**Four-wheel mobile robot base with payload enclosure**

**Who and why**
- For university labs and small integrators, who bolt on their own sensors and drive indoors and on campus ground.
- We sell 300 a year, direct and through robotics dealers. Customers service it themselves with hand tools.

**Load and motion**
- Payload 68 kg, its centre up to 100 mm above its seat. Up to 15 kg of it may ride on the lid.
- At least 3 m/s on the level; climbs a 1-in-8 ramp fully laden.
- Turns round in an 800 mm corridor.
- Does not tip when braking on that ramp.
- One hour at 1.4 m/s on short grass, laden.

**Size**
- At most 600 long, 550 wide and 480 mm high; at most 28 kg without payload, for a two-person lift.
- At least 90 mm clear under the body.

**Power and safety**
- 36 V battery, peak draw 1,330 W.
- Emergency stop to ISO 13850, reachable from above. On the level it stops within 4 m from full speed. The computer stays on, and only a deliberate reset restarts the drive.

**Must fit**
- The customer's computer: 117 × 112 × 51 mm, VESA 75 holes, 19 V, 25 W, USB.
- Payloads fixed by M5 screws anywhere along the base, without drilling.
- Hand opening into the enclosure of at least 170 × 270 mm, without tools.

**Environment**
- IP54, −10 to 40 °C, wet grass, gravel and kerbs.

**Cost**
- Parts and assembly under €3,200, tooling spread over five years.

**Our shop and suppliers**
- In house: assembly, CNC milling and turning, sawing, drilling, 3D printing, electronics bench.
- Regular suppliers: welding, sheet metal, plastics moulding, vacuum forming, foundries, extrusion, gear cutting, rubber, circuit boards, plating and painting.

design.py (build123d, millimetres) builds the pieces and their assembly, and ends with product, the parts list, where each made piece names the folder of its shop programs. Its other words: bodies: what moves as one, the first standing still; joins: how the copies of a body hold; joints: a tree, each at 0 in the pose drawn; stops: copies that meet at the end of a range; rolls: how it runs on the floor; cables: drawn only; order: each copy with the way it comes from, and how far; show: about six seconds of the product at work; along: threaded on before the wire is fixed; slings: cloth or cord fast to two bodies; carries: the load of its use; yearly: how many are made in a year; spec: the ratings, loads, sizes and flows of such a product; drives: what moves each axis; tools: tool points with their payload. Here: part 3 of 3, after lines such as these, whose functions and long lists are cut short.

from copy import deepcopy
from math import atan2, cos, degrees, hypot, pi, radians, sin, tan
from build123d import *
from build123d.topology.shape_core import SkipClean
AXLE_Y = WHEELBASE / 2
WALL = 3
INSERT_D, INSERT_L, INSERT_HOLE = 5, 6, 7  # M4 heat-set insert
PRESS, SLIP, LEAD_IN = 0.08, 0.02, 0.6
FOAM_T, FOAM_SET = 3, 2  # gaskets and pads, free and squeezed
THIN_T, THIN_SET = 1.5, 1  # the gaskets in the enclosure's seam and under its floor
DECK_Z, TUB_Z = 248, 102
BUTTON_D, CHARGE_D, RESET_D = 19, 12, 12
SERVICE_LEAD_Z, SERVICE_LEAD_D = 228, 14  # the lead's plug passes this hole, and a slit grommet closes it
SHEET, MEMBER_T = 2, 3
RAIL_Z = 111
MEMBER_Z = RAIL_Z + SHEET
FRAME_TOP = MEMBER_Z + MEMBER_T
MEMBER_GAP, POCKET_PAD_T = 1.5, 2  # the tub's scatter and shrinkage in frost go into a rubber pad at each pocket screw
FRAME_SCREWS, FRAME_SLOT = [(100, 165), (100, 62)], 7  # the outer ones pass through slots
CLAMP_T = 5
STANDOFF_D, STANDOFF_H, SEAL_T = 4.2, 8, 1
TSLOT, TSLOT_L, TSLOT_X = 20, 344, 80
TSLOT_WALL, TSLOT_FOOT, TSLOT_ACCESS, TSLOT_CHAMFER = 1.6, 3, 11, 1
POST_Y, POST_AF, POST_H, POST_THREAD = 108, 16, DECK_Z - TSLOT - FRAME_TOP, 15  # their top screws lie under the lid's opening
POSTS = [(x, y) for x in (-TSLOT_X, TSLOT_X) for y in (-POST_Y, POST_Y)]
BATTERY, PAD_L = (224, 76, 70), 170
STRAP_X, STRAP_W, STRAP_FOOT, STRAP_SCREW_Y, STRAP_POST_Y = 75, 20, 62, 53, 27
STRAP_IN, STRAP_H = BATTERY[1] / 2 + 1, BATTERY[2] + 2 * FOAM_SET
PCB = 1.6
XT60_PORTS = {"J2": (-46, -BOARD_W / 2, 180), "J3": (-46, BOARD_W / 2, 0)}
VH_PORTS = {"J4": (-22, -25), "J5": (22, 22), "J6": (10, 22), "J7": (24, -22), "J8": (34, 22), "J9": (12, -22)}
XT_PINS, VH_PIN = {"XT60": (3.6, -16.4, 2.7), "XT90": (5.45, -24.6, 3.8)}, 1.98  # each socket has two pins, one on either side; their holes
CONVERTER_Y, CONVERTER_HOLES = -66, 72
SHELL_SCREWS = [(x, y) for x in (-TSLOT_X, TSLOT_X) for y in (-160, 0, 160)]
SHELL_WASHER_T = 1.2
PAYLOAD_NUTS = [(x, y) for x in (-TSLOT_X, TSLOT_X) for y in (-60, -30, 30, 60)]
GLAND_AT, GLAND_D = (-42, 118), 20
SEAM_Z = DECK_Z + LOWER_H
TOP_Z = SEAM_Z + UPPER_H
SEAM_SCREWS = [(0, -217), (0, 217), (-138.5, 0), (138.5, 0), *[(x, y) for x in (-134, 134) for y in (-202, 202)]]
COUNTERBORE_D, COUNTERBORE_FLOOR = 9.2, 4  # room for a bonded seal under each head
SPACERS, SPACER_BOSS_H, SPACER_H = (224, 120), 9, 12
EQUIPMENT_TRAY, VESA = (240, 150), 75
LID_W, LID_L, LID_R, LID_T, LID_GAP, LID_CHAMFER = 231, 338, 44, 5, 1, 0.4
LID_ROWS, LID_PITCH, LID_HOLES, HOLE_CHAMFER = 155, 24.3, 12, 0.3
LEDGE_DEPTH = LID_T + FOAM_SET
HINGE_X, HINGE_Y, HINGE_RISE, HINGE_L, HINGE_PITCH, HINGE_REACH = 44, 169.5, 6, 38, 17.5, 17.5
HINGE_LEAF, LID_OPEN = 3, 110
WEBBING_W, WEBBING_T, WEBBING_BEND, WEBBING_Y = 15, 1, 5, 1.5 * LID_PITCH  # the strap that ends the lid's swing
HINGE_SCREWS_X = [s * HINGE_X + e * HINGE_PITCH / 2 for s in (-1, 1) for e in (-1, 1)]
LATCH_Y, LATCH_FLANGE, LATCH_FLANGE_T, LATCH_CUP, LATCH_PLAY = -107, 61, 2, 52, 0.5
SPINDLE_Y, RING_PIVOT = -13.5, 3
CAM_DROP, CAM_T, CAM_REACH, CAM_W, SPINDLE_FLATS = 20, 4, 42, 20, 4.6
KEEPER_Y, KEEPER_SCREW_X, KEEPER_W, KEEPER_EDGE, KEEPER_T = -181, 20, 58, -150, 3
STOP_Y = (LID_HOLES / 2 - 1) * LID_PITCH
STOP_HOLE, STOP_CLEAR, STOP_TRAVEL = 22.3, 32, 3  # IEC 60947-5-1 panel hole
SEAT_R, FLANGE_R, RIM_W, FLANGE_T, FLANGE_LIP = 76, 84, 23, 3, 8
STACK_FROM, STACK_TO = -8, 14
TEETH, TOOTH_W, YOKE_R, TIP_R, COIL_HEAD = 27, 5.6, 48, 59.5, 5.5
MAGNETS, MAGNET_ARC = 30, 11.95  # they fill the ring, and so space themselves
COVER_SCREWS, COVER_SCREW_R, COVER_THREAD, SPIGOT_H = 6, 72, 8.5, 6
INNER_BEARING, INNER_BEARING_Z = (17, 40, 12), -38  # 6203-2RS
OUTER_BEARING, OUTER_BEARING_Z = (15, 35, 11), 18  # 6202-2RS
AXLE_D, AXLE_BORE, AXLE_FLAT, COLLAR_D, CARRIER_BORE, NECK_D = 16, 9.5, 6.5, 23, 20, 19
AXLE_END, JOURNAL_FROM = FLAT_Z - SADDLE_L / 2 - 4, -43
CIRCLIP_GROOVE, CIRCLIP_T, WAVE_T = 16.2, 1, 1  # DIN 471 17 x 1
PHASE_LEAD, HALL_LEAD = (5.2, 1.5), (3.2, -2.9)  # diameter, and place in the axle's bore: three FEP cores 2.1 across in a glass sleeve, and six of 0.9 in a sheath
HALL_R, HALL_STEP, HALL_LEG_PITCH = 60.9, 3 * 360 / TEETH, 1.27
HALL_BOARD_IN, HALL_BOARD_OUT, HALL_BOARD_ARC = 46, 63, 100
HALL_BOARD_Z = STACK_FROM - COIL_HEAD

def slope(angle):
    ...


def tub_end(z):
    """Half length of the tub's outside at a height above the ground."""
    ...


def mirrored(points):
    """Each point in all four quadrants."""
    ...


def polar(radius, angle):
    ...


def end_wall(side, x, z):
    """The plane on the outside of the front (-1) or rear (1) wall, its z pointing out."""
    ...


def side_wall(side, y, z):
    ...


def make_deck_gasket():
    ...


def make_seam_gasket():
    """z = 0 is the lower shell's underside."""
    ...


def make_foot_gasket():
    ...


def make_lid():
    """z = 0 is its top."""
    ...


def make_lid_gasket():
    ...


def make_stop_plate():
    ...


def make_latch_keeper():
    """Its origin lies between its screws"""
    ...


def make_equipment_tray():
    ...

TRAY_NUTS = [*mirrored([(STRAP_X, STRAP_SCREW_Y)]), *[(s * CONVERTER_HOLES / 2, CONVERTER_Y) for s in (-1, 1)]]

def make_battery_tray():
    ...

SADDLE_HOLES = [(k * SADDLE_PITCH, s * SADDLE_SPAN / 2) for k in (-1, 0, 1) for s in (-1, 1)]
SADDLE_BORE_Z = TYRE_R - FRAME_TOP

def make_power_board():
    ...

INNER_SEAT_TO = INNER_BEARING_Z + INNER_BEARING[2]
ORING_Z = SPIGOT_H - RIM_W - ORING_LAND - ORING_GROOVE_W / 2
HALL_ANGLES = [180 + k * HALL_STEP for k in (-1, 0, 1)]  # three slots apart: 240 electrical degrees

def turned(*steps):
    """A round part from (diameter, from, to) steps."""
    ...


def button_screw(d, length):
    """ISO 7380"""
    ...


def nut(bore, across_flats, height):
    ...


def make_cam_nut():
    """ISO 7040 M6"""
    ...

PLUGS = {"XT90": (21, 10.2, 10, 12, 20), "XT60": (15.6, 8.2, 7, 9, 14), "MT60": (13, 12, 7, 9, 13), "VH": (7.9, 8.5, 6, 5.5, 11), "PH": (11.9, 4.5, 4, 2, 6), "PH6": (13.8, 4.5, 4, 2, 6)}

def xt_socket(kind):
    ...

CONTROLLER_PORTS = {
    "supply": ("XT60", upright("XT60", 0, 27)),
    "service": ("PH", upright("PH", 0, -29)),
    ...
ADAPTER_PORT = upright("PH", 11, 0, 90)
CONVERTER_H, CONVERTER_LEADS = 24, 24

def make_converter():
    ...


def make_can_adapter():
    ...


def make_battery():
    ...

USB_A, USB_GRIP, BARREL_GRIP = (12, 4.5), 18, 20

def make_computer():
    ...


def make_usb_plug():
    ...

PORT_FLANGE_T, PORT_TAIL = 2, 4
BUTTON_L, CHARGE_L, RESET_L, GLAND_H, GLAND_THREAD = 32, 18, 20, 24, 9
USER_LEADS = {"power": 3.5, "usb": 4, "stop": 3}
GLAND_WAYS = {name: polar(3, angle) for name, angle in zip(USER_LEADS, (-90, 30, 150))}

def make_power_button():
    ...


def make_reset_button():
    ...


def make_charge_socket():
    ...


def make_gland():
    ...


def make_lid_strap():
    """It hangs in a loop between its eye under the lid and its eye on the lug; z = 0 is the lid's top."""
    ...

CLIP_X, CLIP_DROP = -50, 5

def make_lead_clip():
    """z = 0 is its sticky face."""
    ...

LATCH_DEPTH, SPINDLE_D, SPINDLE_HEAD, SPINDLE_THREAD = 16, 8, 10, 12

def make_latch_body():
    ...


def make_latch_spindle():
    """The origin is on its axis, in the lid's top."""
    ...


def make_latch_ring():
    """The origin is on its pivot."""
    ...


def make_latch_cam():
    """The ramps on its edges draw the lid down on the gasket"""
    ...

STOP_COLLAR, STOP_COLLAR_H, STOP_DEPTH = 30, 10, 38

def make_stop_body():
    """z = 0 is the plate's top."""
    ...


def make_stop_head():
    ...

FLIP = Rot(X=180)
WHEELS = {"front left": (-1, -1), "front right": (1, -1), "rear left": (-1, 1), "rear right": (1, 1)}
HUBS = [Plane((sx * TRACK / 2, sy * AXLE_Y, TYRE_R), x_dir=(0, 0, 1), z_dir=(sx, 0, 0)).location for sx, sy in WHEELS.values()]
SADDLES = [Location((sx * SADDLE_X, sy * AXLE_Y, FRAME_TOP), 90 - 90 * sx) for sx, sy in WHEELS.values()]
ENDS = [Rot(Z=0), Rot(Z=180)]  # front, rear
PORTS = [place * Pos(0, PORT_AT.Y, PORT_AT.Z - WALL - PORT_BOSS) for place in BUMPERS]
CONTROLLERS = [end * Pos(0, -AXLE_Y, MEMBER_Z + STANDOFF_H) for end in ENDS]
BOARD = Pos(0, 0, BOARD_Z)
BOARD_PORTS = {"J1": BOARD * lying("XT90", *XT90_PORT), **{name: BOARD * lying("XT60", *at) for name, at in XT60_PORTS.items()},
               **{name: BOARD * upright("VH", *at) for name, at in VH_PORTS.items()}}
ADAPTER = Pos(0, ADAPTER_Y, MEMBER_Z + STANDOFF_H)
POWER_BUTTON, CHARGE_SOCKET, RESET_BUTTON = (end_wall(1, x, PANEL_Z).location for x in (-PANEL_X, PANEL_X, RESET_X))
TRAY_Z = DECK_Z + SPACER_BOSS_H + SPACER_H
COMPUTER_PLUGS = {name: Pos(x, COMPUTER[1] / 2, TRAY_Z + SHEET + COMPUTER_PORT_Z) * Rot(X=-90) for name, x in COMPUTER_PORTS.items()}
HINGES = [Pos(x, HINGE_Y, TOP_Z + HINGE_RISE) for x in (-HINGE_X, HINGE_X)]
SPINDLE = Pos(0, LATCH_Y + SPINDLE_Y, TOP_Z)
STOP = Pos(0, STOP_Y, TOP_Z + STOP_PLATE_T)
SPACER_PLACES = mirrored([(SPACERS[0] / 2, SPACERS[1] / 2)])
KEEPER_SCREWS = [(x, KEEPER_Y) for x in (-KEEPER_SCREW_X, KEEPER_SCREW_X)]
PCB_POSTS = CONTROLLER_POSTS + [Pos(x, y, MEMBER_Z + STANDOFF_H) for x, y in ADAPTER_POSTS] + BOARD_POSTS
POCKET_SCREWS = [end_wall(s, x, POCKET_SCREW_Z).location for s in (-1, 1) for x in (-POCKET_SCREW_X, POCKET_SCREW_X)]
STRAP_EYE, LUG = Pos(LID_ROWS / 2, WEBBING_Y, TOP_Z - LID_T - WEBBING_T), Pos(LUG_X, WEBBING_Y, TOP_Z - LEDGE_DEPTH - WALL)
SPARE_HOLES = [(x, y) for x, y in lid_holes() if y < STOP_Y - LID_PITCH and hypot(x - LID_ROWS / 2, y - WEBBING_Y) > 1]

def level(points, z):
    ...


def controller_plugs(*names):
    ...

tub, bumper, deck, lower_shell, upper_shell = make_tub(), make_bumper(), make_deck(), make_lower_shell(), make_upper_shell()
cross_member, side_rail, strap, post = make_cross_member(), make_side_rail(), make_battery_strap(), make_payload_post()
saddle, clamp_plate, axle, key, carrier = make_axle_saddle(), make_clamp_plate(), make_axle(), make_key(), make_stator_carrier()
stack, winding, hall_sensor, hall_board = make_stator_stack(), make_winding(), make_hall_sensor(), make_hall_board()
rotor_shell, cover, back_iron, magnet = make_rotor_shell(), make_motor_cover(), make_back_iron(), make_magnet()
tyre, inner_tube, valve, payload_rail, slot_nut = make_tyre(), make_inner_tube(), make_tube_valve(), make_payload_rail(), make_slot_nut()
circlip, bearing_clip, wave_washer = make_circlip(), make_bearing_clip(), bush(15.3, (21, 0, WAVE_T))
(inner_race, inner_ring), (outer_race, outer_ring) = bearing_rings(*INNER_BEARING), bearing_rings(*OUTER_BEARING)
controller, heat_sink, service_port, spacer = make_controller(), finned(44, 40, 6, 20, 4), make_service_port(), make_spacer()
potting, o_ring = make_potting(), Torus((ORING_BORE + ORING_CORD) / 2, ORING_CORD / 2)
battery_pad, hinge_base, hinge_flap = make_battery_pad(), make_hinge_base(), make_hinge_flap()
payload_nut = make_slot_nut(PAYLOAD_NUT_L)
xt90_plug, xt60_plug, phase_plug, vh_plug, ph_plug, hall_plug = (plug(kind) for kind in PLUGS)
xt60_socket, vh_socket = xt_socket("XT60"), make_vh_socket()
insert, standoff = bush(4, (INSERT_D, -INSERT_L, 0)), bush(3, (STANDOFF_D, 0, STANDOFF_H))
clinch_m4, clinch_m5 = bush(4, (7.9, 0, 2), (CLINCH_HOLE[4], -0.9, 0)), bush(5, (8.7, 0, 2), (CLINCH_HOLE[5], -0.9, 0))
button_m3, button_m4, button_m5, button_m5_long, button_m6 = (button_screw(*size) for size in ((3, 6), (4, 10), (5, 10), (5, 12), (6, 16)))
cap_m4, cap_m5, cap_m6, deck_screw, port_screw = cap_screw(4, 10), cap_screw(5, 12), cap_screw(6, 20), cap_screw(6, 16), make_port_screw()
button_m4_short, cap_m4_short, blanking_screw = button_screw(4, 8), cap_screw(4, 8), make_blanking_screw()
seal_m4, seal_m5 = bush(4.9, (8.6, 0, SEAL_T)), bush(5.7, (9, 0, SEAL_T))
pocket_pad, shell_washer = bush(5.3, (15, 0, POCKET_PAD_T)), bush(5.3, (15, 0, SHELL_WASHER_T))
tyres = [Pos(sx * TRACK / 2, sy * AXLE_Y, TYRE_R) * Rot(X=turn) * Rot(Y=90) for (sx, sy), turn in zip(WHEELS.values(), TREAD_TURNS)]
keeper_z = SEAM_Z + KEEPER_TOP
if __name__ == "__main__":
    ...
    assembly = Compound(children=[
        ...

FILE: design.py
        *[end * Pos(0, AXLE_Y, MEMBER_Z) * cross_member for end in ENDS[::-1]],  # Cross member
        Location((0, 0, MEMBER_Z)) * make_battery_tray(),  # Battery tray-1
        *[place * FLIP * clinch_m4 for place in level(TRAY_NUTS, MEMBER_Z)],  # Tray nut
        *[place * Pos(Z=-WALL - MEMBER_GAP - MEMBER_T) * FLIP * clinch_m5 for place in POCKET_SCREWS],  # Pocket nut
        *[place * Pos(Z=-WALL - MEMBER_GAP) * pocket_pad for place in POCKET_SCREWS],  # Pocket pad
        *[place * seal_m5 for place in POCKET_SCREWS],  # Pocket seal
        *[place * Pos(Z=SEAL_T) * button_m5_long for place in POCKET_SCREWS],  # Pocket screw
        *[place * button_m4 for place in level(mirrored(FRAME_SCREWS), FRAME_TOP)],  # Frame screw
        *[place * Rot(Z=90) * post for place in level(POSTS, FRAME_TOP)],  # Payload post
        *[place * FLIP * button_m6 for place in level(POSTS, MEMBER_Z)],  # Post screw
        *[place * saddle for place in SADDLES],  # Axle saddle
        *[place * Pos(x, y, RAIL_Z - FRAME_TOP) * FLIP * button_m6 for place in SADDLES for x, y in SADDLE_HOLES if not x],  # Saddle screw
        *[place * Pos(Z=SADDLE_BORE_Z + AXLE_FLAT) * clamp_plate for place in SADDLES],  # Clamp plate
        *[place * Pos(x, y, SADDLE_BORE_Z + AXLE_FLAT + CLAMP_T) * cap_m6 for place in SADDLES for x, y in SADDLE_HOLES if x],  # Clamp screw
        *[hub * axle for hub in HUBS],  # Axle
        *[hub * potting for hub in HUBS],  # Lead potting
        *[hub * key for hub in HUBS],  # Key
        *[hub * carrier for hub in HUBS],  # Stator carrier
        *[hub * stack for hub in HUBS],  # Stator stack
        *[hub * winding for hub in HUBS],  # Stator winding
        *[hub * Location((*polar(HALL_R, a), STACK_FROM), a) * hall_sensor for hub in HUBS for a in HALL_ANGLES],  # Hall sensor
        *[hub * Pos(Z=HALL_BOARD_Z) * FLIP * hall_board for hub in HUBS],  # Hall board
        *[hub * Pos(Z=INNER_BEARING_Z) * inner_race for hub in HUBS],  # Cover bearing inner
        *[hub * Pos(Z=INNER_BEARING_Z) * inner_ring for hub in HUBS],  # Cover bearing outer
        *[hub * Pos(Z=OUTER_BEARING_Z) * outer_race for hub in HUBS],  # Shell bearing inner
        *[hub * Pos(Z=OUTER_BEARING_Z) * outer_ring for hub in HUBS],  # Shell bearing outer
        *[hub * Pos(Z=OUTER_BEARING_Z - WAVE_T) * wave_washer for hub in HUBS],  # Wave washer
        *[hub * Pos(Z=INNER_BEARING_Z - CIRCLIP_T) * circlip for hub in HUBS],  # Circlip
        *[hub * Pos(Z=INNER_SEAT_TO) * bearing_clip for hub in HUBS],  # Bearing clip
        *[hub * rotor_shell for hub in HUBS],  # Rotor shell
        *[hub * back_iron for hub in HUBS],  # Back iron
        *[hub * Rot(Z=360 * k / MAGNETS) * magnet for hub in HUBS for k in range(MAGNETS)],  # Magnet
        *[hub * cover for hub in HUBS],  # Motor cover
        *[hub * Pos(Z=ORING_Z) * o_ring for hub in HUBS],  # Cover O-ring
        *[hub * Pos(*polar(COVER_SCREW_R, 90 + 360 * k / COVER_SCREWS), -RIM_W - FLANGE_T) * FLIP * button_m4 for hub in HUBS for k in range(COVER_SCREWS)],  # Cover screw
        *[place * tyre for place in tyres],  # Tyre
        *[hub * inner_tube for hub in HUBS],  # Inner tube
        *[hub * valve for hub in HUBS],  # Tube valve
        *[Pos(Z=z) * battery_pad for z in (FRAME_TOP, FRAME_TOP + STRAP_H - FOAM_T)],  # Battery pad
        Location((0, 0, FRAME_TOP + FOAM_SET)) * make_battery(),  # Battery-1
        *[Pos(x, 0, FRAME_TOP) * strap for x in (-STRAP_X, STRAP_X)],  # Battery strap
        *[place * button_m4_short for place in level(TRAY_NUTS, FRAME_TOP + SHEET)],  # Tray screw
        *[place * Pos(Z=-STANDOFF_H) * standoff for place in PCB_POSTS],  # Standoff
        *[place * Pos(Z=PCB) * button_m3 for place in PCB_POSTS],  # Board screw

        *[place * controller for place in CONTROLLERS],  # Motor controller
        *[place * Pos(Z=PCB) * heat_sink for place in CONTROLLERS],  # Controller heat sink
        BOARD * make_power_board(),  # Power board-1
        BOARD_PORTS["J1"] * xt_socket("XT90"),  # XT90 socket-1
        BOARD_PORTS["J1"] * xt90_plug,  # XT90 plug-1
        *[BOARD_PORTS[name] * xt60_socket for name in XT60_PORTS],  # XT60 socket
        *[BOARD_PORTS[name] * vh_socket for name in VH_PORTS],  # VH socket
        *[place * xt60_plug for place in [BOARD_PORTS[name] for name in XT60_PORTS] + controller_plugs("supply")],  # XT60 plug
        *[BOARD_PORTS[name] * vh_plug for name in VH_PORTS],  # VH plug
        *[place * phase_plug for place in controller_plugs(("phases", -1), ("phases", 1))],  # Phase plug
        *[place * hall_plug for place in controller_plugs(("hall", -1), ("hall", 1))],  # Hall plug
        *[place * ph_plug for place in controller_plugs(("can", -1), ("can", 1), "service") + [ADAPTER * ADAPTER_PORT]],  # Signal plug
        Location((0, CONVERTER_Y, FRAME_TOP)) * make_converter(),  # Converter-1
        ADAPTER * make_can_adapter(),  # CAN adapter-1
        POWER_BUTTON * make_power_button(),  # Power button-1
        POWER_BUTTON * Pos(Z=-WALL) * FLIP * nut(BUTTON_D, 22, 3),  # Button nut-1
        CHARGE_SOCKET * make_charge_socket(),  # Charge socket-1
        CHARGE_SOCKET * Pos(Z=-WALL) * FLIP * nut(CHARGE_D, 15, 3),  # Socket nut-1
        RESET_BUTTON * make_reset_button(),  # Reset button-1
        RESET_BUTTON * Pos(Z=-WALL) * FLIP * nut(RESET_D, 15, 3),  # Reset nut-1
        Location((0, 0, DECK_Z)) * deck,  # Deck-1
        Location((0, 0, DECK_Z - WALL - FOAM_T)) * make_deck_gasket(),  # Deck gasket-1
        *[Location((x, 0, DECK_Z), 90) * payload_rail for x in (-TSLOT_X, TSLOT_X)],  # Payload rail
        *[place * deck_screw for place in level(POSTS, DECK_Z - TSLOT + TSLOT_FOOT)],  # Deck screw
        *[place * slot_nut for place in level(SHELL_SCREWS, DECK_Z)],  # Slot nut
        *[place * payload_nut for place in level(PAYLOAD_NUTS, DECK_Z)],  # Payload nut
        Location((*GLAND_AT, DECK_Z)) * make_gland(),  # Gland-1
        Location((*GLAND_AT, DECK_Z - WALL)) * FLIP * nut(GLAND_D, 24, 5),  # Gland nut-1
        Location((0, 0, DECK_Z)) * lower_shell,  # Lower shell-1
        Location((0, 0, DECK_Z)) * make_seam_gasket(),  # Seam gasket-1
        Location((0, 0, DECK_Z + THIN_SET - THIN_T)) * make_foot_gasket(),  # Foot gasket-1
        *[place * shell_washer for place in level(SHELL_SCREWS, DECK_Z + WALL)],  # Shell washer
        *[place * button_m5 for place in level(SHELL_SCREWS, DECK_Z + WALL + SHELL_WASHER_T)],  # Shell screw
        *[place * insert for place in level(SEAM_SCREWS, SEAM_Z) + level(SPACER_PLACES, TRAY_Z - SPACER_H)],  # Shell insert
        *[place * spacer for place in level(SPACER_PLACES, TRAY_Z - SPACER_H)],  # Spacer
        Location((0, 0, TRAY_Z)) * make_equipment_tray(),  # Equipment tray-1
        *[place * button_m4 for place in level(SPACER_PLACES, TRAY_Z + SHEET)],  # Spacer screw
        Location((0, 0, TRAY_Z + SHEET)) * make_computer(),  # Computer-1
        *[place * FLIP * button_m4 for place in level(mirrored([(VESA / 2, VESA / 2)]), TRAY_Z)],  # Computer screw
        COMPUTER_PLUGS["power"] * turned((5.5 + SLIP, -9.5, 0), (9, 0, BARREL_GRIP)),  # Barrel plug-1
        COMPUTER_PLUGS["usb"] * make_usb_plug(),  # USB plug-1
        Location((0, 0, SEAM_Z)) * upper_shell,  # Upper shell-1
        *[place * seal_m4 for place in level(SEAM_SCREWS, SEAM_Z + COUNTERBORE_FLOOR)],  # Seam seal
        *[place * cap_m4 for place in level(SEAM_SCREWS, SEAM_Z + COUNTERBORE_FLOOR + SEAL_T)],  # Seam screw
        *[place * insert for place in level([(x, HINGE_Y + HINGE_REACH) for x in HINGE_SCREWS_X], TOP_Z)],  # Hinge insert
        *[place * FLIP * insert for place in level(KEEPER_SCREWS, keeper_z)],  # Keeper insert
        Location((0, KEEPER_Y, keeper_z - KEEPER_T)) * make_latch_keeper(),  # Latch keeper-1
        *[place * FLIP * button_m4 for place in level(KEEPER_SCREWS, keeper_z - KEEPER_T)],  # Keeper screw
        Location((0, 0, TOP_Z - LEDGE_DEPTH)) * make_lid_gasket(),  # Lid gasket-1
        Location((0, 0, TOP_Z)) * make_lid(),  # Lid-1
        *[place * hinge_base for place in HINGES],  # Hinge base
        *[place * hinge_flap for place in HINGES],  # Hinge flap
        *[Pos(x, HINGE_Y + s * HINGE_REACH, TOP_Z + HINGE_LEAF) * cap_m4_short for s in (-1, 1) for x in HINGE_SCREWS_X],  # Hinge screw
        *[place * FLIP * blanking_screw for place in level(SPARE_HOLES, TOP_Z - LID_T)],  # Blanking screw
        Location((0, WEBBING_Y, TOP_Z)) * make_lid_strap(),  # Lid strap-1
        STRAP_EYE * FLIP * button_screw(5, 6),  # Eye screw-1
        LUG * insert,  # Lug insert-1
        LUG * Pos(Z=WEBBING_T) * button_m4_short,  # Lug screw-1
        Location((CLIP_X, STOP_Y, TOP_Z - LID_T)) * make_lead_clip(),  # Lead clip-1
        Location((0, LATCH_Y, TOP_Z)) * make_latch_body(),  # Latch body-1
        Location((0, LATCH_Y, TOP_Z - LID_T)) * FLIP * nut(LATCH_CUP, 60, 6),  # Latch nut-1
        SPINDLE * make_latch_spindle(),  # Latch spindle-1
        SPINDLE * Pos(Z=-RING_PIVOT) * make_latch_ring(),  # Latch ring-1
        SPINDLE * Pos(Z=-CAM_DROP - CAM_T) * make_latch_cam(),  # Latch cam-1
        SPINDLE * Pos(Z=-CAM_DROP - CAM_T) * FLIP * make_cam_nut(),  # Cam nut-1
        Location((0, STOP_Y, TOP_Z)) * make_stop_plate(),  # Stop plate-1
        *[STOP * Pos(x, y) * cap_m5 for x, y in mirrored([(LID_ROWS / 2, LID_PITCH / 2)])],  # Stop plate screw
        STOP * make_stop_body(),  # Stop body-1
        STOP * make_stop_head(),  # Stop head-1
        Location((0, STOP_Y, TOP_Z)) * FLIP * nut(22, 25, 4),  # Stop nut-1
    ])


# ---------------------------------------------------------------- product
def copies(name, count, first=1):
    return [f"{name}-{k}" for k in range(first, first + count)]


def made(folder, material, finish, **more):
    return {"folder": folder, "material": material, "finish": finish, **more}


def bought(name, finish, material, grams, **more):
    return {"bought": name, "finish": finish, "material": material, "grams": grams, **more}


def thread(male, d, pitch, start, stop, x=0, y=0):
    return {"male": male, "d": d, "pitch": pitch, "from": [x, y, start], "to": [x, y, stop]}


def at(place, x=0, y=0, z=0):
    return (place * Pos(x, y, z)).position


def way(place, sign=1):
    """Where the z of a place points."""
    return [round(sign * c, 6) for c in at(place, z=1) - at(place)]


BLACK, BRIGHT = "#1b1c1f plastic", "stainless steel"
STATOR, CONTROLLER_NAME = "wound hub motor stator 124 x 22, 27 slots, 36 V 250 W", "dual brushless motor controller, hardware 4.20, 60 V 2 x 50 A, CAN"
HINGE_NAME, LATCH_NAME = "friction torque hinge 38 x 44, 3.2 N m", "flush lift-ring cam latch 61, sealed spindle"
STOP_NAME = "emergency stop switch 22 mm, latching, 1 NC, 60 V 3 A, IP65"
# At 2 bar, 230 N flatten a tyre by 2.5 mm; the air holds each bead on its flange with 2.9 kN, good for over 100 N m when wet
TYRE_NAME = "scooter tyre 255 x 80 for a 6 inch split rim, nylon cords, wire beads, 75 kg, with self-sealing inner tube and bent valve"
pieces = {
    "Tub": made("tub", "PC-ABS", BLACK),
    "Bumper": made("bumper", "PC-ABS", BLACK),
    "Deck": made("deck", "PC-ABS", BLACK),
    "Lower shell": made("lower_shell", "PC-ABS", "#232428 plastic"),
    "Upper shell": made("upper_shell", "PC-ABS", "#38393d plastic"),
    "Deck gasket": made("deck_gasket", "foam", "black foam"),
    "Lid gasket": made("lid_gasket", "foam", "black foam"),
    "Seam gasket": made("seam_gasket", "foam", "black foam"),
    "Foot gasket": made("foot_gasket", "foam", "black foam"),
    "Battery pad": made("battery_pad", "foam", "dark grey foam"),
    "Side rail": made("side_rail", "structural steel S355", "zinc steel"),
    "Cross member": made("cross_member", "structural steel S355", "zinc steel"),
    "Battery tray": made("battery_tray", "aluminium 5052-H32", "aluminium"),
    "Battery strap": made("battery_strap", "aluminium 5052-H32", "aluminium"),
    "Equipment tray": made("equipment_tray", "aluminium 5052-H32", "aluminium"),
    "Payload post": made("payload_post", "aluminium 6061-T6", "aluminium", threads=[thread(False, 6, 1, 0, POST_THREAD), thread(False, 6, 1, POST_H, POST_H - POST_THREAD)]),
    "Payload rail": made("payload_rail", "aluminium 6063-T6", "anodised aluminium"),
    "Axle saddle": made("axle_saddle", "aluminium 6061-T6", "aluminium"),
    "Clamp plate": made("clamp_plate", "structural steel S355", "zinc steel"),
    "Axle": made("axle", "steel C45", "blackened steel"),
    "Stator carrier": made("stator_carrier", "aluminium A356", "aluminium"),
    "Rotor shell": made("rotor_shell", "aluminium A356", "black paint"),
    "Motor cover": made("motor_cover", "aluminium A356", "black paint"),
    "Back iron": made("back_iron", "mild steel S235", "zinc steel"),
    "Hall board": made("hall_board", "FR4", "green"),
    "Power board": made("power_board", "FR4", "green"),
    "Lid": made("lid", "aluminium 6061-T6", "#3a3c40 anodised aluminium"),
    "Stop plate": made("stop_plate", "ABS", "#2e2d2d plastic"),
    "Latch keeper": made("latch_keeper", "stainless steel 304", BRIGHT),
    "Stator stack": bought(STATOR, "grey steel", "electrical steel M400-50A", 620),
    "Stator winding": bought(STATOR, "copper", "copper", 230),
    "Tyre": bought(TYRE_NAME, "#2a2a2c rubber", "rubber NR", 650),
    "Inner tube": bought(TYRE_NAME, "black rubber", "rubber", 130),
    "Tube valve": bought(TYRE_NAME, "nickel", "brass", 7),
    "Magnet": bought("NdFeB N35SH arc magnet 13.3 x 22 x 2.5", "nickel", "NdFeB", 5.5),
    "Hall sensor": bought("Hall latch SS41F TO-92S, 5 V", "black plastic", "epoxy", 0.1),
    "Key": bought("parallel key DIN 6885 A 6 x 6 x 16", "steel", "steel C45", 4),
    "Cover bearing inner": {"bought": "BEARING 6203"},
    "Cover bearing outer": {"bought": "BEARING 6203"},
    "Shell bearing inner": {"bought": "BEARING 6202"},
    "Shell bearing outer": {"bought": "BEARING 6202"},
    "Cover O-ring": {"bought": "ORING 133x1.5", "material": "rubber NBR"},
    "Lead potting": bought("silicone potting compound", "white rubber", "silicone", 0.5),
    "Wave washer": bought("wave spring washer 15.3 x 21, free height 2", "blackened steel", "spring steel", 0.4, flexible=True),
    "Circlip": bought("circlip DIN 471 17 x 1", "blackened steel", "spring steel", 0.8, flexible=True),
    "Bearing clip": bought("circlip DIN 472 40 x 1.75", "blackened steel", "spring steel", 4.7, flexible=True),
    "Axle grommet": bought("grommet 16 x 22 for a 3 mm wall", "black rubber", "rubber EPDM", 2),
    "Lead grommet": bought("slit grommet 3 x 14 for a 3 mm wall", "black rubber", "rubber EPDM", 1.2),
    "Battery": bought("lithium-ion battery 10S4P 36 V 10.4 Ah with 40 A protection board and thermistor", "#2457a8 plastic", "PVC", 2100),
    "Motor controller": bought(CONTROLLER_NAME, "#15161a plastic", "FR4", 85),
    "Controller heat sink": bought(CONTROLLER_NAME, "#2f5fb0 anodised aluminium", "aluminium 6063-T6", 55),
    "Converter": bought("DC-DC converter 36 V to 19 V 5 A, potted", "aluminium", "aluminium A380", 110),
    "CAN adapter": bought("USB to CAN adapter 5 V with 120 ohm terminator and lead", "#1d4f9c plastic", "FR4", 8),
    "Computer": bought("mini computer 19 V 25 W", "#4a4d52 paint", "aluminium", 550, threads=[thread(False, 4, 0.7, 0, 10, x, y) for x, y in mirrored([(VESA / 2, VESA / 2)])]),
    "Service port": bought("USB-C panel socket with lead, sealed", "nickel", "PA6", 5),
    "Power button": bought("latching push switch 19 mm, 48 V 5 A, IP67", BRIGHT, "stainless steel 304", 22, threads=[thread(True, BUTTON_D, 1, 0, -12)]),
    "Button nut": bought("panel nut M19 x 1", "nickel", "brass", 3, threads=[thread(False, BUTTON_D, 1, 0, 3)]),
    "Charge socket": bought("charge socket GX12, 42 V 5 A, IP55", "nickel", "zinc", 8, threads=[thread(True, CHARGE_D, 1, 0, -9)]),
    "Socket nut": bought("panel nut M12 x 1", "nickel", "brass", 2, threads=[thread(False, CHARGE_D, 1, 0, 3)]),
    "Reset button": bought("momentary push switch 12 mm, 48 V 2 A, IP67", "blue plastic", "PA6", 4, threads=[thread(True, RESET_D, 1, 0, -10)]),
    "Reset nut": bought("panel nut M12 x 1", "nickel", "brass", 2, threads=[thread(False, RESET_D, 1, 0, 3)]),
    "Gland": bought("cable gland M20 x 1.5 with slit three-hole seal", "black plastic", "PA6", 10, threads=[thread(True, GLAND_D, 1.5, 0, -GLAND_THREAD)]),
    "Gland nut": bought("gland lock nut M20 x 1.5", "black plastic", "PA6", 1, threads=[thread(False, GLAND_D, 1.5, 0, 5)]),
    "XT90 socket": bought("XT90PW board socket 45 A, 90 A peak", "yellow plastic", "PA6", 8),
    "XT90 plug": bought("XT90 plug 45 A, 90 A peak", "yellow plastic", "PA6", 7),
    "XT60 socket": bought("XT60PW board socket 30 A", "yellow plastic", "PA6", 4),
    "XT60 plug": bought("XT60 plug 30 A", "yellow plastic", "PA6", 3.5),
    "VH socket": bought("JST VH two-way header 10 A", "white plastic", "PA6", 0.7),
    "VH plug": bought("JST VH two-way plug 10 A", "white plastic", "PA6", 0.7),
    "Phase plug": bought("MT60 three-way plug 30 A", "yellow plastic", "PA6", 5),
    "Hall plug": bought("JST PH six-way plug", "white plastic", "PA6", 0.4),
    "Signal plug": bought("JST PH five-way plug", "white plastic", "PA6", 0.4),
    "Barrel plug": bought("barrel plug 5.5 x 2.5", "black plastic", "PVC", 4),
    "USB plug": bought("USB-A plug", "black plastic", "PVC", 5),
    "Spacer": bought("hexagon spacer M4 x 12, male and female", "nickel", "brass", 4, threads=[thread(True, 4, 0.7, 0, -INSERT_L), thread(False, 4, 0.7, SPACER_H, SPACER_H - 9.5)]),
    "Hinge base": bought(HINGE_NAME, "black paint", "zinc", 17),
    "Hinge flap": bought(HINGE_NAME, "black paint", "zinc", 18),
    "Latch body": bought(LATCH_NAME, "chrome", "stainless steel 316", 110, threads=[thread(True, LATCH_CUP, 1.5, -LATCH_FLANGE_T, -LATCH_DEPTH)]),
    "Latch spindle": bought(LATCH_NAME, "chrome", "stainless steel 316", 11, threads=[thread(True, 6, 1, -CAM_DROP, -CAM_DROP - SPINDLE_THREAD)]),
    "Latch ring": bought(LATCH_NAME, "chrome", "stainless steel 316", 12),
    "Latch cam": bought("latch cam 42 x 20 x 4 with ramps", "zinc steel", "steel C45", 25),
    "Lid strap": bought("lid strap, polyester webbing 15 x 1 with two eyelets", "black fabric", "fabric", 3),
    "Lead clip": bought("self-adhesive cable clip 19 x 19", "black plastic", "PA6", 1),
    "Pocket pad": bought("self-adhesive rubber washer 5.3 x 15 x 2", "black rubber", "rubber EPDM", 0.4),
    "Slot nut": bought("T-slot nut M5 for slot 6", "zinc steel", "mild steel S235", 3, threads=[thread(False, 5, 0.8, -0.5, -5)]),
    "Payload nut": bought("T-slot nut M5 for slot 6, 24 long, with spring", "zinc steel", "mild steel S235", 6.8, threads=[thread(False, 5, 0.8, -0.5, -5)]),
    "Shell washer": bought("large washer ISO 7093, 5.3 x 15 x 1.2", "zinc steel", "mild steel S235", 1.5),
    "Bumper seal": bought("bonded seal M4, 4.9 x 8.6 x 1, NBR lip", "zinc steel", "mild steel S235", 0.3),
    "Pocket seal": bought("bonded seal M5, 5.7 x 9 x 1, NBR lip", BRIGHT, "stainless steel 304", 0.3),
    "Seam seal": bought("stainless bonded seal M4, 4.9 x 8.6 x 1, NBR lip", BRIGHT, "stainless steel 304", 0.3),
    "Latch nut": bought("lock nut M52 x 1.5", "black plastic", "PA6", 7, threads=[thread(False, LATCH_CUP, 1.5, 0, 6)]),
    "Stop body": bought(STOP_NAME, "#d9a514 anodised aluminium", "aluminium", 40, threads=[thread(True, 22, 1, 0, -14)]),
    "Stop head": bought(STOP_NAME, "#c01818 anodised aluminium", "aluminium", 20),
    "Stop nut": bought("panel nut M22 x 1", "nickel", "brass", 5, threads=[thread(False, 22, 1, 0, 4)]),
    **{f"{name} insert": {"bought": "INSERT M4x6"} for name in ("Bumper", "Floor", "Shell", "Hinge", "Keeper", "Lug")},
    **{f"{name} screw": {"bought": "ISO7380 M4x10"} for name in ("Bumper", "Frame", "Spacer", "Computer", "Keeper")},
    **{name: {"bought": size, "finish": BRIGHT} for name, size in (
        ("Pocket screw", "ISO7380 M5x12"), ("Seam screw", "ISO4762 M4x10"), ("Hinge screw", "ISO4762 M4x8"),
        ("Stop plate screw", "ISO4762 M5x12"), ("Cover screw", "ISO7380 M4x10"))},
    **{name: {"bought": size} for name, size in (
        ("Port screw", "TAPPING 2.9x9.5"), ("Post screw", "ISO7380 M6x16"), ("Saddle screw", "ISO7380 M6x16"), ("Clamp screw", "ISO4762 M6x20"),
        ("Board screw", "ISO7380 M3x6"), ("Deck screw", "ISO4762 M6x16"), ("Shell screw", "ISO7380 M5x10"), ("Tray nut", "CLINCH M4"), ("Pocket nut", "CLINCH M5"),
        ("Standoff", "STANDOFF M3x8"), ("Cam nut", "ISO7040 M6"), ("Tray screw", "ISO7380 M4x8"), ("Lug screw", "ISO7380 M4x8"),
        ("Eye screw", "ISO7380 M5x6"), ("Blanking screw", "ISO4026 M5x4"))},
}


def each(names, other, how):
    return [[name, other, how] for name in names]


def put(names, side=None, travel=30, **more):
    names = [names] if isinstance(names, str) else names
    return {"put": names, **({"from": side, "travel": travel} if side else {}), **more}


def group(name, *steps):
    return {"group": name, "steps": list(steps)}


ABOVE, BELOW = [0, 0, 1], [0, 0, -1]
bodies = {"frame": ["Tub-1"]}
joins, joints, drives, order = [], [], [], []

# Screws that clamp metal on metal go in with threadlocker, the bearings' outer rings with retaining compound, and the lid's screws with
# thread sealant; latch and stop plate are bedded on the lid in MS polymer. None of these is listed as a join
# The north magnets go in on a comb, and the south ones between them. The stator is lowered into them on an arbor press, whose quill holds the axle on the shell's axis

# The four hub motors
for n, (name, (sx, sy)) in enumerate(WHEELS.items(), 1):
    out, inward, wheel = [sx, 0, 0], [-sx, 0, 0], f"{name} wheel"
    magnets, screws = copies("Magnet", MAGNETS, (n - 1) * MAGNETS + 1), copies("Cover screw", COVER_SCREWS, (n - 1) * COVER_SCREWS + 1)
    sensors = copies("Hall sensor", 3, 3 * n - 2)
    bodies[wheel] = [f"{p}-{n}" for p in ("Rotor shell", "Back iron", "Motor cover", "Tyre", "Inner tube", "Tube valve", "Bearing clip", "Cover O-ring", "Cover bearing outer", "Shell bearing outer")] + magnets + screws
    joins += [[f"{a}-{n}", f"{b}-{n}", how] for a, b, how in (
        ("Stator carrier", "Axle", "glue"), ("Stator stack", "Stator carrier", "press"), ("Hall board", "Stator winding", "glue"),
        ("Back iron", "Rotor shell", "glue"), ("Shell bearing outer", "Rotor shell", "press"), ("Cover bearing outer", "Motor cover", "press"),
        ("Tyre", "Rotor shell", "clamp"), ("Bearing clip", "Motor cover", "snap"), ("Circlip", "Axle", "snap"), ("Lead potting", "Axle", "glue"))]
    joins += each(magnets, f"Back iron-{n}", "glue") + each(sensors, f"Hall board-{n}", "solder") + [[f"Axle grommet-{n}", "Tub-1", "snap"]]
    joints.append({"name": wheel, "type": "hinge", "on": "frame", "moves": wheel, "at": at(HUBS[n - 1]), "axis": [1, 0, 0]})
    drives.append({"joint": wheel, "by": [f"Stator stack-{n}", magnets[0]], "rated": 6, "peak": 14, "speed": 1620, "brake": False})
    order += [
        group(f"{name} stator", put(f"Axle-{n}"), put(f"Key-{n}", ABOVE, 10), put(f"Stator carrier-{n}", out, 45),
              put([f"Stator stack-{n}", f"Stator winding-{n}"], inward, 135), put(sensors, inward, 15), put(f"Hall board-{n}", inward, 15),
              put(f"Lead potting-{n}", in_place="poured"), put(f"Wave washer-{n}", out, 15)),
        group(f"{name} cover", put(f"Motor cover-{n}"), put([f"Cover bearing inner-{n}", f"Cover bearing outer-{n}"], out, 25), put(f"Bearing clip-{n}", out, 12),
              put(f"Cover O-ring-{n}", out, 8)),
        group(wheel, put(f"Rotor shell-{n}"), put([f"Shell bearing inner-{n}", f"Shell bearing outer-{n}"], inward, 60), put(f"Back iron-{n}", inward, 45),
              put(magnets[::2], inward, 45), put(magnets[1::2], inward, 45), put(f"@{name} stator", inward, 60), put([f"Tyre-{n}", f"Inner tube-{n}", f"Tube valve-{n}"], inward, 155),
              put(f"@{name} cover", inward, 95), put(screws, inward, 12), put(f"Circlip-{n}", inward, 75)),
    ]

# Frame and bumpers
for n, side in ((1, -1), (2, 1)):
    wall = end_wall(side, 0, 0).location
    inserts, nuts, standoffs = copies("Bumper insert", 4, 4 * n - 3), copies("Pocket nut", 2, 2 * n - 1), copies("Standoff", 4, 4 * n - 3)
    joins += each(inserts, f"Bumper-{n}", "press") + each(nuts + standoffs, f"Cross member-{n}", "press") + [[f"Lead grommet-{n}", "Tub-1", "snap"]]
    pads = copies("Pocket pad", 2, 2 * n - 1)
    joins += each(pads, f"Cross member-{n}", "glue") + [[f"Payload rail-{n}", "Deck-1", "glue"]]  # each rail is bedded in MS polymer, which seals the posts' holes
    joins += each([f"XT60 plug-{n + 2}", *copies("Phase plug", 2, 2 * n - 1), *copies("Hall plug", 2, 2 * n - 1), *copies("Signal plug", 3, 3 * n - 2)], f"Motor controller-{n}", "press")
    joins += each(copies("Standoff", 2, 9 + 2 * n), f"Battery strap-{n}", "press")
    shell_nuts, payload_nuts = copies("Slot nut", 3, 3 * n - 2), copies("Payload nut", 4, 4 * n - 3)
    joins += each(payload_nuts, f"Payload rail-{n}", "snap")  # their springs hold them under the slot's lips
    order += [
        group(f"bumper {n}", put(f"Bumper-{n}"), put(inserts, way(wall, -1), 8), put(f"Service port-{n}", way(wall, -1), 45), put(copies("Port screw", 2, 2 * n - 1), way(wall, -1), 40)),
        group(f"cross member {n}", put(f"Cross member-{n}"), put(nuts, way(wall, -1), 5), put(pads, way(wall), 5), put(standoffs, BELOW, 10)),
        group(f"payload rail {n}", put(f"Payload rail-{n}"),
              *[put(name, [0, 1, 0], TSLOT_L) for name in [shell_nuts[0], *payload_nuts[:2], shell_nuts[1], *payload_nuts[2:], shell_nuts[2]]]),
        group(f"strap {n}", put(f"Battery strap-{n}"), put(copies("Standoff", 2, 9 + 2 * n), BELOW, 10)),
    ]
joins += each(copies("Floor insert", 8), "Tub-1", "press")
joins += each(copies("Shell insert", 12), "Lower shell-1", "press") + each(copies("Hinge insert", 4) + copies("Keeper insert", 2) + ["Lug insert-1"], "Upper shell-1", "press")
joins += each(copies("Tray nut", 6) + copies("Standoff", 2, 9), "Battery tray-1", "press")
SOCKETS = ["XT90 socket-1", *copies("XT60 socket", len(XT60_PORTS)), *copies("VH socket", len(VH_PORTS))]
joins += each(SOCKETS, "Power board-1", "solder") + each(["Barrel plug-1", "USB plug-1"], "Computer-1", "press")
joins += [[name.replace("socket", "plug"), name, "press"] for name in SOCKETS]
joins += [["Signal plug-7", "CAN adapter-1", "press"], ["Deck gasket-1", "Deck-1", "glue"], ["Lid gasket-1", "Upper shell-1", "glue"]]
joins += each(["Seam gasket-1", "Foot gasket-1"], "Lower shell-1", "glue")
joins += [["Battery pad-1", "Battery tray-1", "glue"], ["Battery pad-2", "Battery-1", "glue"], ["Lead clip-1", "Lid-1", "glue"]]

FRONT, REAR = (end_wall(side, 0, 0).location for side in (-1, 1))
order += [
    group("battery tray", put("Battery tray-1"), put(copies("Tray nut", 6), BELOW, 5), put(copies("Standoff", 2, 9), BELOW, 10), put("Battery pad-1", ABOVE, 10)),
    group("steel frame", put(copies("Side rail", 2)), put("@cross member 1", ABOVE), put("@cross member 2", ABOVE),
          put(copies("Axle saddle", 4), ABOVE, 55), put(copies("Saddle screw", 8), BELOW, 18), put(copies("Payload post", 4), ABOVE, 55), put(copies("Post screw", 4), BELOW, 18)),
    group("power board", put("Power board-1"), put(SOCKETS, ABOVE, 10)),
    group("deck", put("Deck-1"), put("@payload rail 1", ABOVE, 22), put("@payload rail 2", ABOVE, 22), put("Deck gasket-1", BELOW, 25),
          put("Gland-1", ABOVE, 12), put("Gland nut-1", BELOW, 25)),
    group("lower shell", put("Lower shell-1"), put(copies("Shell insert", 12), ABOVE, 8), put("Seam gasket-1", ABOVE, 5), put("Foot gasket-1", BELOW, 5)),
    group("computer", put("Computer-1"), put("Equipment tray-1", BELOW, 10), put(copies("Computer screw", 4), BELOW, 12)),
    group("upper shell", put("Upper shell-1"), put([*copies("Hinge insert", 4), "Lug insert-1"], ABOVE, 8), put(copies("Keeper insert", 2), BELOW, 8), put("Latch keeper-1", BELOW, 40),
          put(copies("Keeper screw", 2), BELOW, 12), put("Lid gasket-1", ABOVE, 12)),
    group("stop button", put("Stop plate-1"), put(["Stop body-1", "Stop head-1"], ABOVE, 42), put("Stop nut-1", BELOW, 36)),
    group("lid", put("Lid-1"), put(["Latch body-1", "Latch spindle-1", "Latch ring-1"], ABOVE, 35), put("Latch nut-1", BELOW, 28),
          put("@stop button", ABOVE, 36), put(copies("Stop plate screw", 4), ABOVE, 14),
          put(["Hinge base-1", "Hinge flap-1"], ABOVE, 25), put(["Hinge base-2", "Hinge flap-2"], ABOVE, 25), put(copies("Hinge screw", 4), ABOVE, 12),
          put(copies("Blanking screw", len(SPARE_HOLES)), BELOW, 6), put("Lead clip-1", BELOW, 10)),
    group("top", put("@upper shell"), put("Lid strap-1", ABOVE, 115), put("Lug screw-1", ABOVE, 10), put("@lid", ABOVE, 40), put(copies("Hinge screw", 4, 5), ABOVE, 12),
          put("Eye screw-1", BELOW, 8), put("Latch cam-1", BELOW, 35), put("Cam nut-1", BELOW, 14)),
    put("Tub-1"),
    put(copies("Floor insert", 8), ABOVE, 8),
    *[put(f"Axle grommet-{n}", way(side_wall(sx, 0, 0).location), 12) for n, (sx, _) in enumerate(WHEELS.values(), 1)],
    put("@bumper 1", way(FRONT)), put(copies("Bumper seal", 4), way(FRONT, -1), 5), put(copies("Bumper screw", 4), way(FRONT, -1), 12),
    put("@bumper 2", way(REAR)), put(copies("Bumper seal", 4, 5), way(REAR, -1), 5), put(copies("Bumper screw", 4, 5), way(REAR, -1), 12),
    put("@steel frame", ABOVE, 145), put("@battery tray", ABOVE, 135),
    put(copies("Frame screw", 8), ABOVE, 12),
    put(copies("Pocket seal", 2), way(FRONT), 5), put(copies("Pocket seal", 2, 3), way(REAR), 5),
    put(copies("Pocket screw", 2), way(FRONT), 12), put(copies("Pocket screw", 2, 3), way(REAR), 12),
    put("Lead grommet-1", way(FRONT, -1), 10), put("Lead grommet-2", way(REAR, -1), 10),
    *[put(f"@{name} wheel", [sx, 0, 0], 75) for name, (sx, _) in WHEELS.items()],
    put(copies("Clamp plate", 4), ABOVE, 120), put(copies("Clamp screw", 16), ABOVE, 22),
    *[put([f"Motor controller-{n}", f"Controller heat sink-{n}"], ABOVE, 130) for n in (1, 2)],
    put(["CAN adapter-1", "Converter-1"], ABOVE, 135), put(copies("Board screw", 10), ABOVE, 8), put(copies("Tray screw", 2, 5), ABOVE, 12),
    put("Power button-1", way(REAR), 45), put("Button nut-1", way(REAR, -1), 32),
    put("Charge socket-1", way(REAR), 45), put("Socket nut-1", way(REAR, -1), 18),
    put("Reset button-1", way(REAR), 45), put("Reset nut-1", way(REAR, -1), 20),
    put("Battery-1", ABOVE, 130), put("Battery pad-2", ABOVE, 60), put("@strap 1", ABOVE, 130), put("@strap 2", ABOVE, 130), put(copies("Tray screw", 4), ABOVE, 12),
    put("@power board", ABOVE, 55), put(copies("Board screw", 4, 11), ABOVE, 8),
    put("XT90 plug-1", way(BOARD_PORTS["J1"]), 11), *[put(f"XT60 plug-{n}", way(BOARD_PORTS[name]), 9) for n, name in enumerate(XT60_PORTS, 1)],
    *[put(f"Hall plug-{n}", way(place), 9) for n, place in enumerate(controller_plugs(("hall", -1), ("hall", 1)), 1)],
    put(copies("Phase plug", 4) + copies("XT60 plug", 2, 3) + copies("VH plug", len(VH_PORTS)) + copies("Signal plug", 7), ABOVE, 9),
    put("@deck", ABOVE, 30), put(copies("Deck screw", 4), ABOVE, 35),
    put("@lower shell", ABOVE, 30), put(copies("Shell washer", 6), ABOVE, 5), put(copies("Shell screw", 6), ABOVE, 12), put(copies("Spacer", 4), ABOVE, 8),
    put("@computer", ABOVE, 90), put(copies("Spacer screw", 4), ABOVE, 12), put(["Barrel plug-1", "USB plug-1"], [0, 1, 0], 12),
    put("@top", ABOVE, 30), put(copies("Seam seal", 8), ABOVE, 50), put(copies("Seam screw", 8), ABOVE, 50),
]

# Lid, latch and stop button
bodies["lid"] = ["Lid-1", "Latch body-1", "Latch nut-1", "Stop plate-1", "Stop body-1", "Stop nut-1", *copies("Stop plate screw", 4), *copies("Hinge flap", 2), *copies("Hinge screw", 4),
                 *copies("Blanking screw", len(SPARE_HOLES)), "Eye screw-1", "Lead clip-1"]
bodies.update({"latch": ["Latch spindle-1", "Latch cam-1", "Cam nut-1"], "latch ring": ["Latch ring-1"], "stop head": ["Stop head-1"]})
joints += [
    {"name": "lid", "type": "hinge", "on": "frame", "moves": "lid", "at": at(HINGES[0], HINGE_X), "axis": [-1, 0, 0], "range": [0, LID_OPEN],
     "after": {"latch ring": 90, "latch": 90}, "holds_by": ["Hinge base-1", "Hinge flap-1"]},
    {"name": "latch", "type": "hinge", "on": "lid", "moves": "latch", "at": at(SPINDLE), "axis": ABOVE, "after": {"latch ring": 90}, "holds_by": ["Latch cam-1", "Latch keeper-1"]},
    {"name": "latch ring", "type": "hinge", "on": "latch", "moves": "latch ring", "at": at(SPINDLE, z=-RING_PIVOT), "axis": [1, 0, 0], "range": [0, 90], "holds_by": "hand"},
    {"name": "stop", "type": "slide", "on": "lid", "moves": "stop head", "at": at(STOP), "axis": BELOW, "range": [0, STOP_TRAVEL], "holds_by": ["Stop body-1", "Stop head-1"]},
]


def lead(d, finish, *corners, body="frame"):
    """A cable along straight runs between corners, each rounded to over three diameters."""
    corners, radius = [Vector(c) for c in corners], 3.15 * d
    runs = [(b - a).normalized() for a, b in zip(corners, corners[1:])]
    through = [(corners[0], runs[0])]
    for corner, before, after in zip(corners[1:], runs, runs[1:]):
        half = before.get_angle(after) / 2
        reach = max(radius * slope(half), min(5, 3 * radius * slope(half)))
        middle = corner + (after - before).normalized() * reach * slope(half / 2)
        through += [(corner - before * reach, before), *[(middle, (before + after).normalized())] * (half > 20), (corner + after * reach, after)]
    through.append((corners[-1], runs[-1]))
    through = [step for step, then in zip(through, through[1:]) if (then[0] - step[0]).length > 1] + through[-1:]
    return {"d": d, "finish": finish, "through": [[body, [round(c, 2) for c in point], [round(c, 4) for c in run]] for point, run in through]}


def back(place, kind, out=0, x=0):
    """The back of a plug, or a point further out on its lead."""
    return at(place, x, 0, PLUGS[kind][3] + out)


def at_height(point, z):
    return Vector(point.X, point.Y, z)


# Leads are tied to the frame; those through the gland have 200 mm to spare under the deck
# Rails and circuits
# BAT   36 V (42 V full), 37 A at most: battery -> XT90 J1 -> fuse F1, 40 A.  Charger 42 V 3 A: charge socket -> J7 -> diode D6 -> fuse F3 -> BAT.
# ON    36 V, 5 A: BAT -> fuse F2 -> J6 -> power button -> J4 -> converter, and -> the relays' coils and their timer.
#       Under 25 V the timer is emptied: K2 and K1 open, and only the reset button closes them again.
# ARMED 36 V, 1 A: ON -> J5 -> stop button (closed) -> relay K3, which only the reset button (J8) pulls in and which then holds itself.
# DRIVE 36 V, 2 x 17 A: BAT -> K2 -> K1 (60 V DC relays in series) -> fuses F4, F5, 25 A -> XT60 J2, J3 -> front and rear controller.
#       Each controller's battery current is limited to 17 A, which gives both its motors 14 N m up to 0.5 m/s and over 8 N m at full speed, which is limited to 3 m/s.
#       Over 46 V a chopper switches a 3.3 ohm resistor across DRIVE, and takes the braking energy that a full battery refuses, 1.2 kJ at a time.
# STOP  The stop button drops K3, whose second contact (J9) makes both controllers brake at 2 m/s2: 1.5 s and 2.3 m from full speed.
# USER  19 V, 5 A: converter -> barrel plug -> computer, whose 25 W leave through walls and lid at 16 K.  USB 5 V, 0.5 A: computer -> CAN adapter.
# Each motor: one 50 A channel of the controller on its cross member, by three cores of 1.5 mm2 through its axle (23 A peak).
# Each Hall board: 5 V, 20 mA, three inputs and the thermistor's input of the same channel, by a six-core lead through its axle.
# CAN: adapter (120 ohm) -> rear controller -> front controller -> end plug (120 ohm). The stop signal enters at that plug and runs on in the
#       bus's spare pair; the controllers report it to the computer.  Each service port: its controller's USB.
RED, DARK, OVER_BOARD, UNDER_BOARD, PHASE_LOOP_Z, BATTERY_LEAD_Z = "red rubber", "black rubber", 230, 193, 168, 168
cables = []

for hub, (sx, sy) in zip(HUBS, WHEELS.values()):
    phases, hall = (CONTROLLERS[sy > 0] * CONTROLLER_PORTS[name, -sx * sy][1] for name in ("phases", "hall"))
    rise, end = at(hub, PHASE_LEAD[1], 0, AXLE_END - 19), back(phases, "MT60")
    cables += [
        lead(PHASE_LEAD[0], DARK, *[at(hub, x, 0, -11) for x in (YOKE_R - 1.8, PHASE_LEAD[1])], rise, at_height(rise, PHASE_LOOP_Z), at_height(end, PHASE_LOOP_Z), end),
        lead(HALL_LEAD[0], "grey rubber", at(hub, -HALL_BOARD_IN - 3, 0, -16.8), at(hub, -34, 0, -16.8), at(hub, -20, 0, -15),
             *[at(hub, HALL_LEAD[1], 0, z) for z in (-15, AXLE_END - 7)], back(hall, "PH6", 8), back(hall, "PH6")),
    ]
for pole, finish in ((1, RED), (-1, DARK)):
    top, end = (back(BOARD_PORTS["J1"], "XT90", out, pole * XT_PINS["XT90"][0]) for out in (18, 0))
    cables.append(lead(5, finish, (BATTERY[0] / 2, top.Y, BATTERY_LEAD_Z), at_height(top, BATTERY_LEAD_Z), top, end))
    for name, supply in zip(XT60_PORTS, controller_plugs("supply")):
        start, bend = (back(BOARD_PORTS[name], "XT60", out, pole * XT_PINS["XT60"][0]) for out in (0, 20))
        end = back(supply, "XT60", 0, -pole * XT_PINS["XT60"][0])
        cables.append(lead(3.4, finish, start, bend, at_height(end, start.Z), end))
for end, service, port in zip(ENDS, controller_plugs("service"), PORTS):
    start = back(service, "PH")
    cables.append(lead(3, DARK, start, at_height(start, SERVICE_LEAD_Z), at(end, 0, -tub_end(SERVICE_LEAD_Z) - 5, SERVICE_LEAD_Z), at(port, 0, 2, -PORT_TAIL - 5), at(port, 0, 2, -PORT_TAIL)))
can_front, can_end, can_adapter, can_rear = (back(place, "PH") for place in controller_plugs(("can", -1), ("can", 1)))
adapter_can, adapter_usb = back(ADAPTER * ADAPTER_PORT, "PH"), at(ADAPTER, -12, 0, PCB + 10)
j4, j5, j6, j7, j8, j9 = (back(BOARD_PORTS[name], "VH") for name in VH_PORTS)
converter_in, converter_out = (Vector(s * CONVERTER_LEADS, CONVERTER_Y, FRAME_TOP + CONVERTER_H) for s in (-1, 1))
gland = {name: Vector(*GLAND_AT, DECK_Z) + Vector(offset) for name, offset in GLAND_WAYS.items()}
barrel, usb = at(COMPUTER_PLUGS["power"], z=BARREL_GRIP), at(COMPUTER_PLUGS["usb"], z=USB_GRIP)
cables += [
    lead(3, "violet rubber", can_front, at_height(can_front, 165), (-92, -70, UNDER_BOARD), (-92, 70, UNDER_BOARD), at_height(can_rear, 165), can_rear),
    lead(3, "violet rubber", can_adapter, at_height(can_adapter, 156), at_height(adapter_can, 156), adapter_can),
    *[lead(3, finish, start, at_height(start, OVER_BOARD), at_height(end, OVER_BOARD), end) for finish, start, end in ((DARK, j4, converter_in), ("yellow rubber", j9, can_end))],
    *[lead(3, DARK, start, at_height(start, OVER_BOARD), at_height(at(part, z=-length - 25), OVER_BOARD), at(part, z=-length - 25), at(part, z=-length))
      for start, part, length in ((j6, POWER_BUTTON, BUTTON_L), (j7, CHARGE_SOCKET, CHARGE_L), (j8, RESET_BUTTON, RESET_L))],
    lead(USER_LEADS["power"], DARK, converter_out, at_height(converter_out, UNDER_BOARD), (CONVERTER_LEADS, 70, UNDER_BOARD), at_height(gland["power"], UNDER_BOARD),
         at_height(gland["power"], barrel.Z), barrel),
    lead(USER_LEADS["usb"], DARK, adapter_usb, at_height(adapter_usb, 175), at_height(gland["usb"], 205), at_height(gland["usb"], usb.Z), usb + (0, 14, 0), usb),
]
slack = at_height(gland["stop"], DECK_Z + GLAND_H + 14)  # from here it hangs in a bight, which the open lid takes up
stop_loop = lead(USER_LEADS["stop"], "yellow rubber", j5, at_height(j5, OVER_BOARD), at_height(gland["stop"], OVER_BOARD), slack, slack + (-80, 0, 0), slack + (-80, 0, 45))
clip, terminal = Vector(CLIP_X, STOP_Y, TOP_Z - LID_T - CLIP_DROP), at(STOP, -7, 0, 6 - STOP_DEPTH)
stop_loop["through"] += lead(USER_LEADS["stop"], "", clip + (-28, 0, -14), clip + (-14, 0, 0), clip + (14, 0, 0), terminal + (-13, 0, 0), terminal, body="lid")["through"]
cables.append(stop_loop)

product = {
    "name": "With payload enclosure",
    "yearly": 300,
    "pieces": pieces,
    "bodies": bodies,
    "joins": joins,
    "joints": joints,
    "slings": [["Lid strap-1", "frame", "lid"]],
    "stops": [{"joint": "stop", "at": STOP_TRAVEL, "between": ["Stop head-1", "Stop body-1"]}],
    "drives": drives,
    "rolls": {"along": [0, -1, 0], "wheels": [[f"{name} wheel", f"Tyre-{n}"] for n, name in enumerate(WHEELS, 1)]},
    # The base's 68 kg go on its rails, inside the enclosure or in its place; up to 15 kg of them may ride on the lid. With each load's centre 100 mm
    # over its seat the robot tips at 4 m/s2 or on 22 degrees, and the controllers ramp its speed at 2 m/s2
    "tools": [{"on": "Payload rail-1", "at": [0, 0, DECK_Z], "payload_kg": 68}],
    "carries": [{"on": copies("Payload rail", 2), "newtons": 667}, {"on": ["Lid-1"], "newtons": 150}],
    "cables": cables,
    "order": order,
    "show": [
        {"move": {"roll": 600}, "seconds": 1.6},
        {"move": {"latch ring": 90}, "seconds": 0.4},
        {"move": {"latch": 90}, "seconds": 0.4},
        {"move": {"lid": LID_OPEN}, "seconds": 1},
        {"move": {"lid": 0}, "seconds": 0.9},
        {"move": {"latch": 0}, "seconds": 0.3},
        {"move": {"latch ring": 0}, "seconds": 0.3},
        {"move": {"roll": 0}, "seconds": 1.4},
        {"move": {"stop": STOP_TRAVEL}, "seconds": 0.2},
    ],
    # IP54 is still to be tested, on base and enclosure
    "spec": {"size": [473, 524, 426], "grams": 25300, "volts": 36, "watts": 1330, "ip": 54, "mates": [["Computer-1", "VESA 75"]]},
}
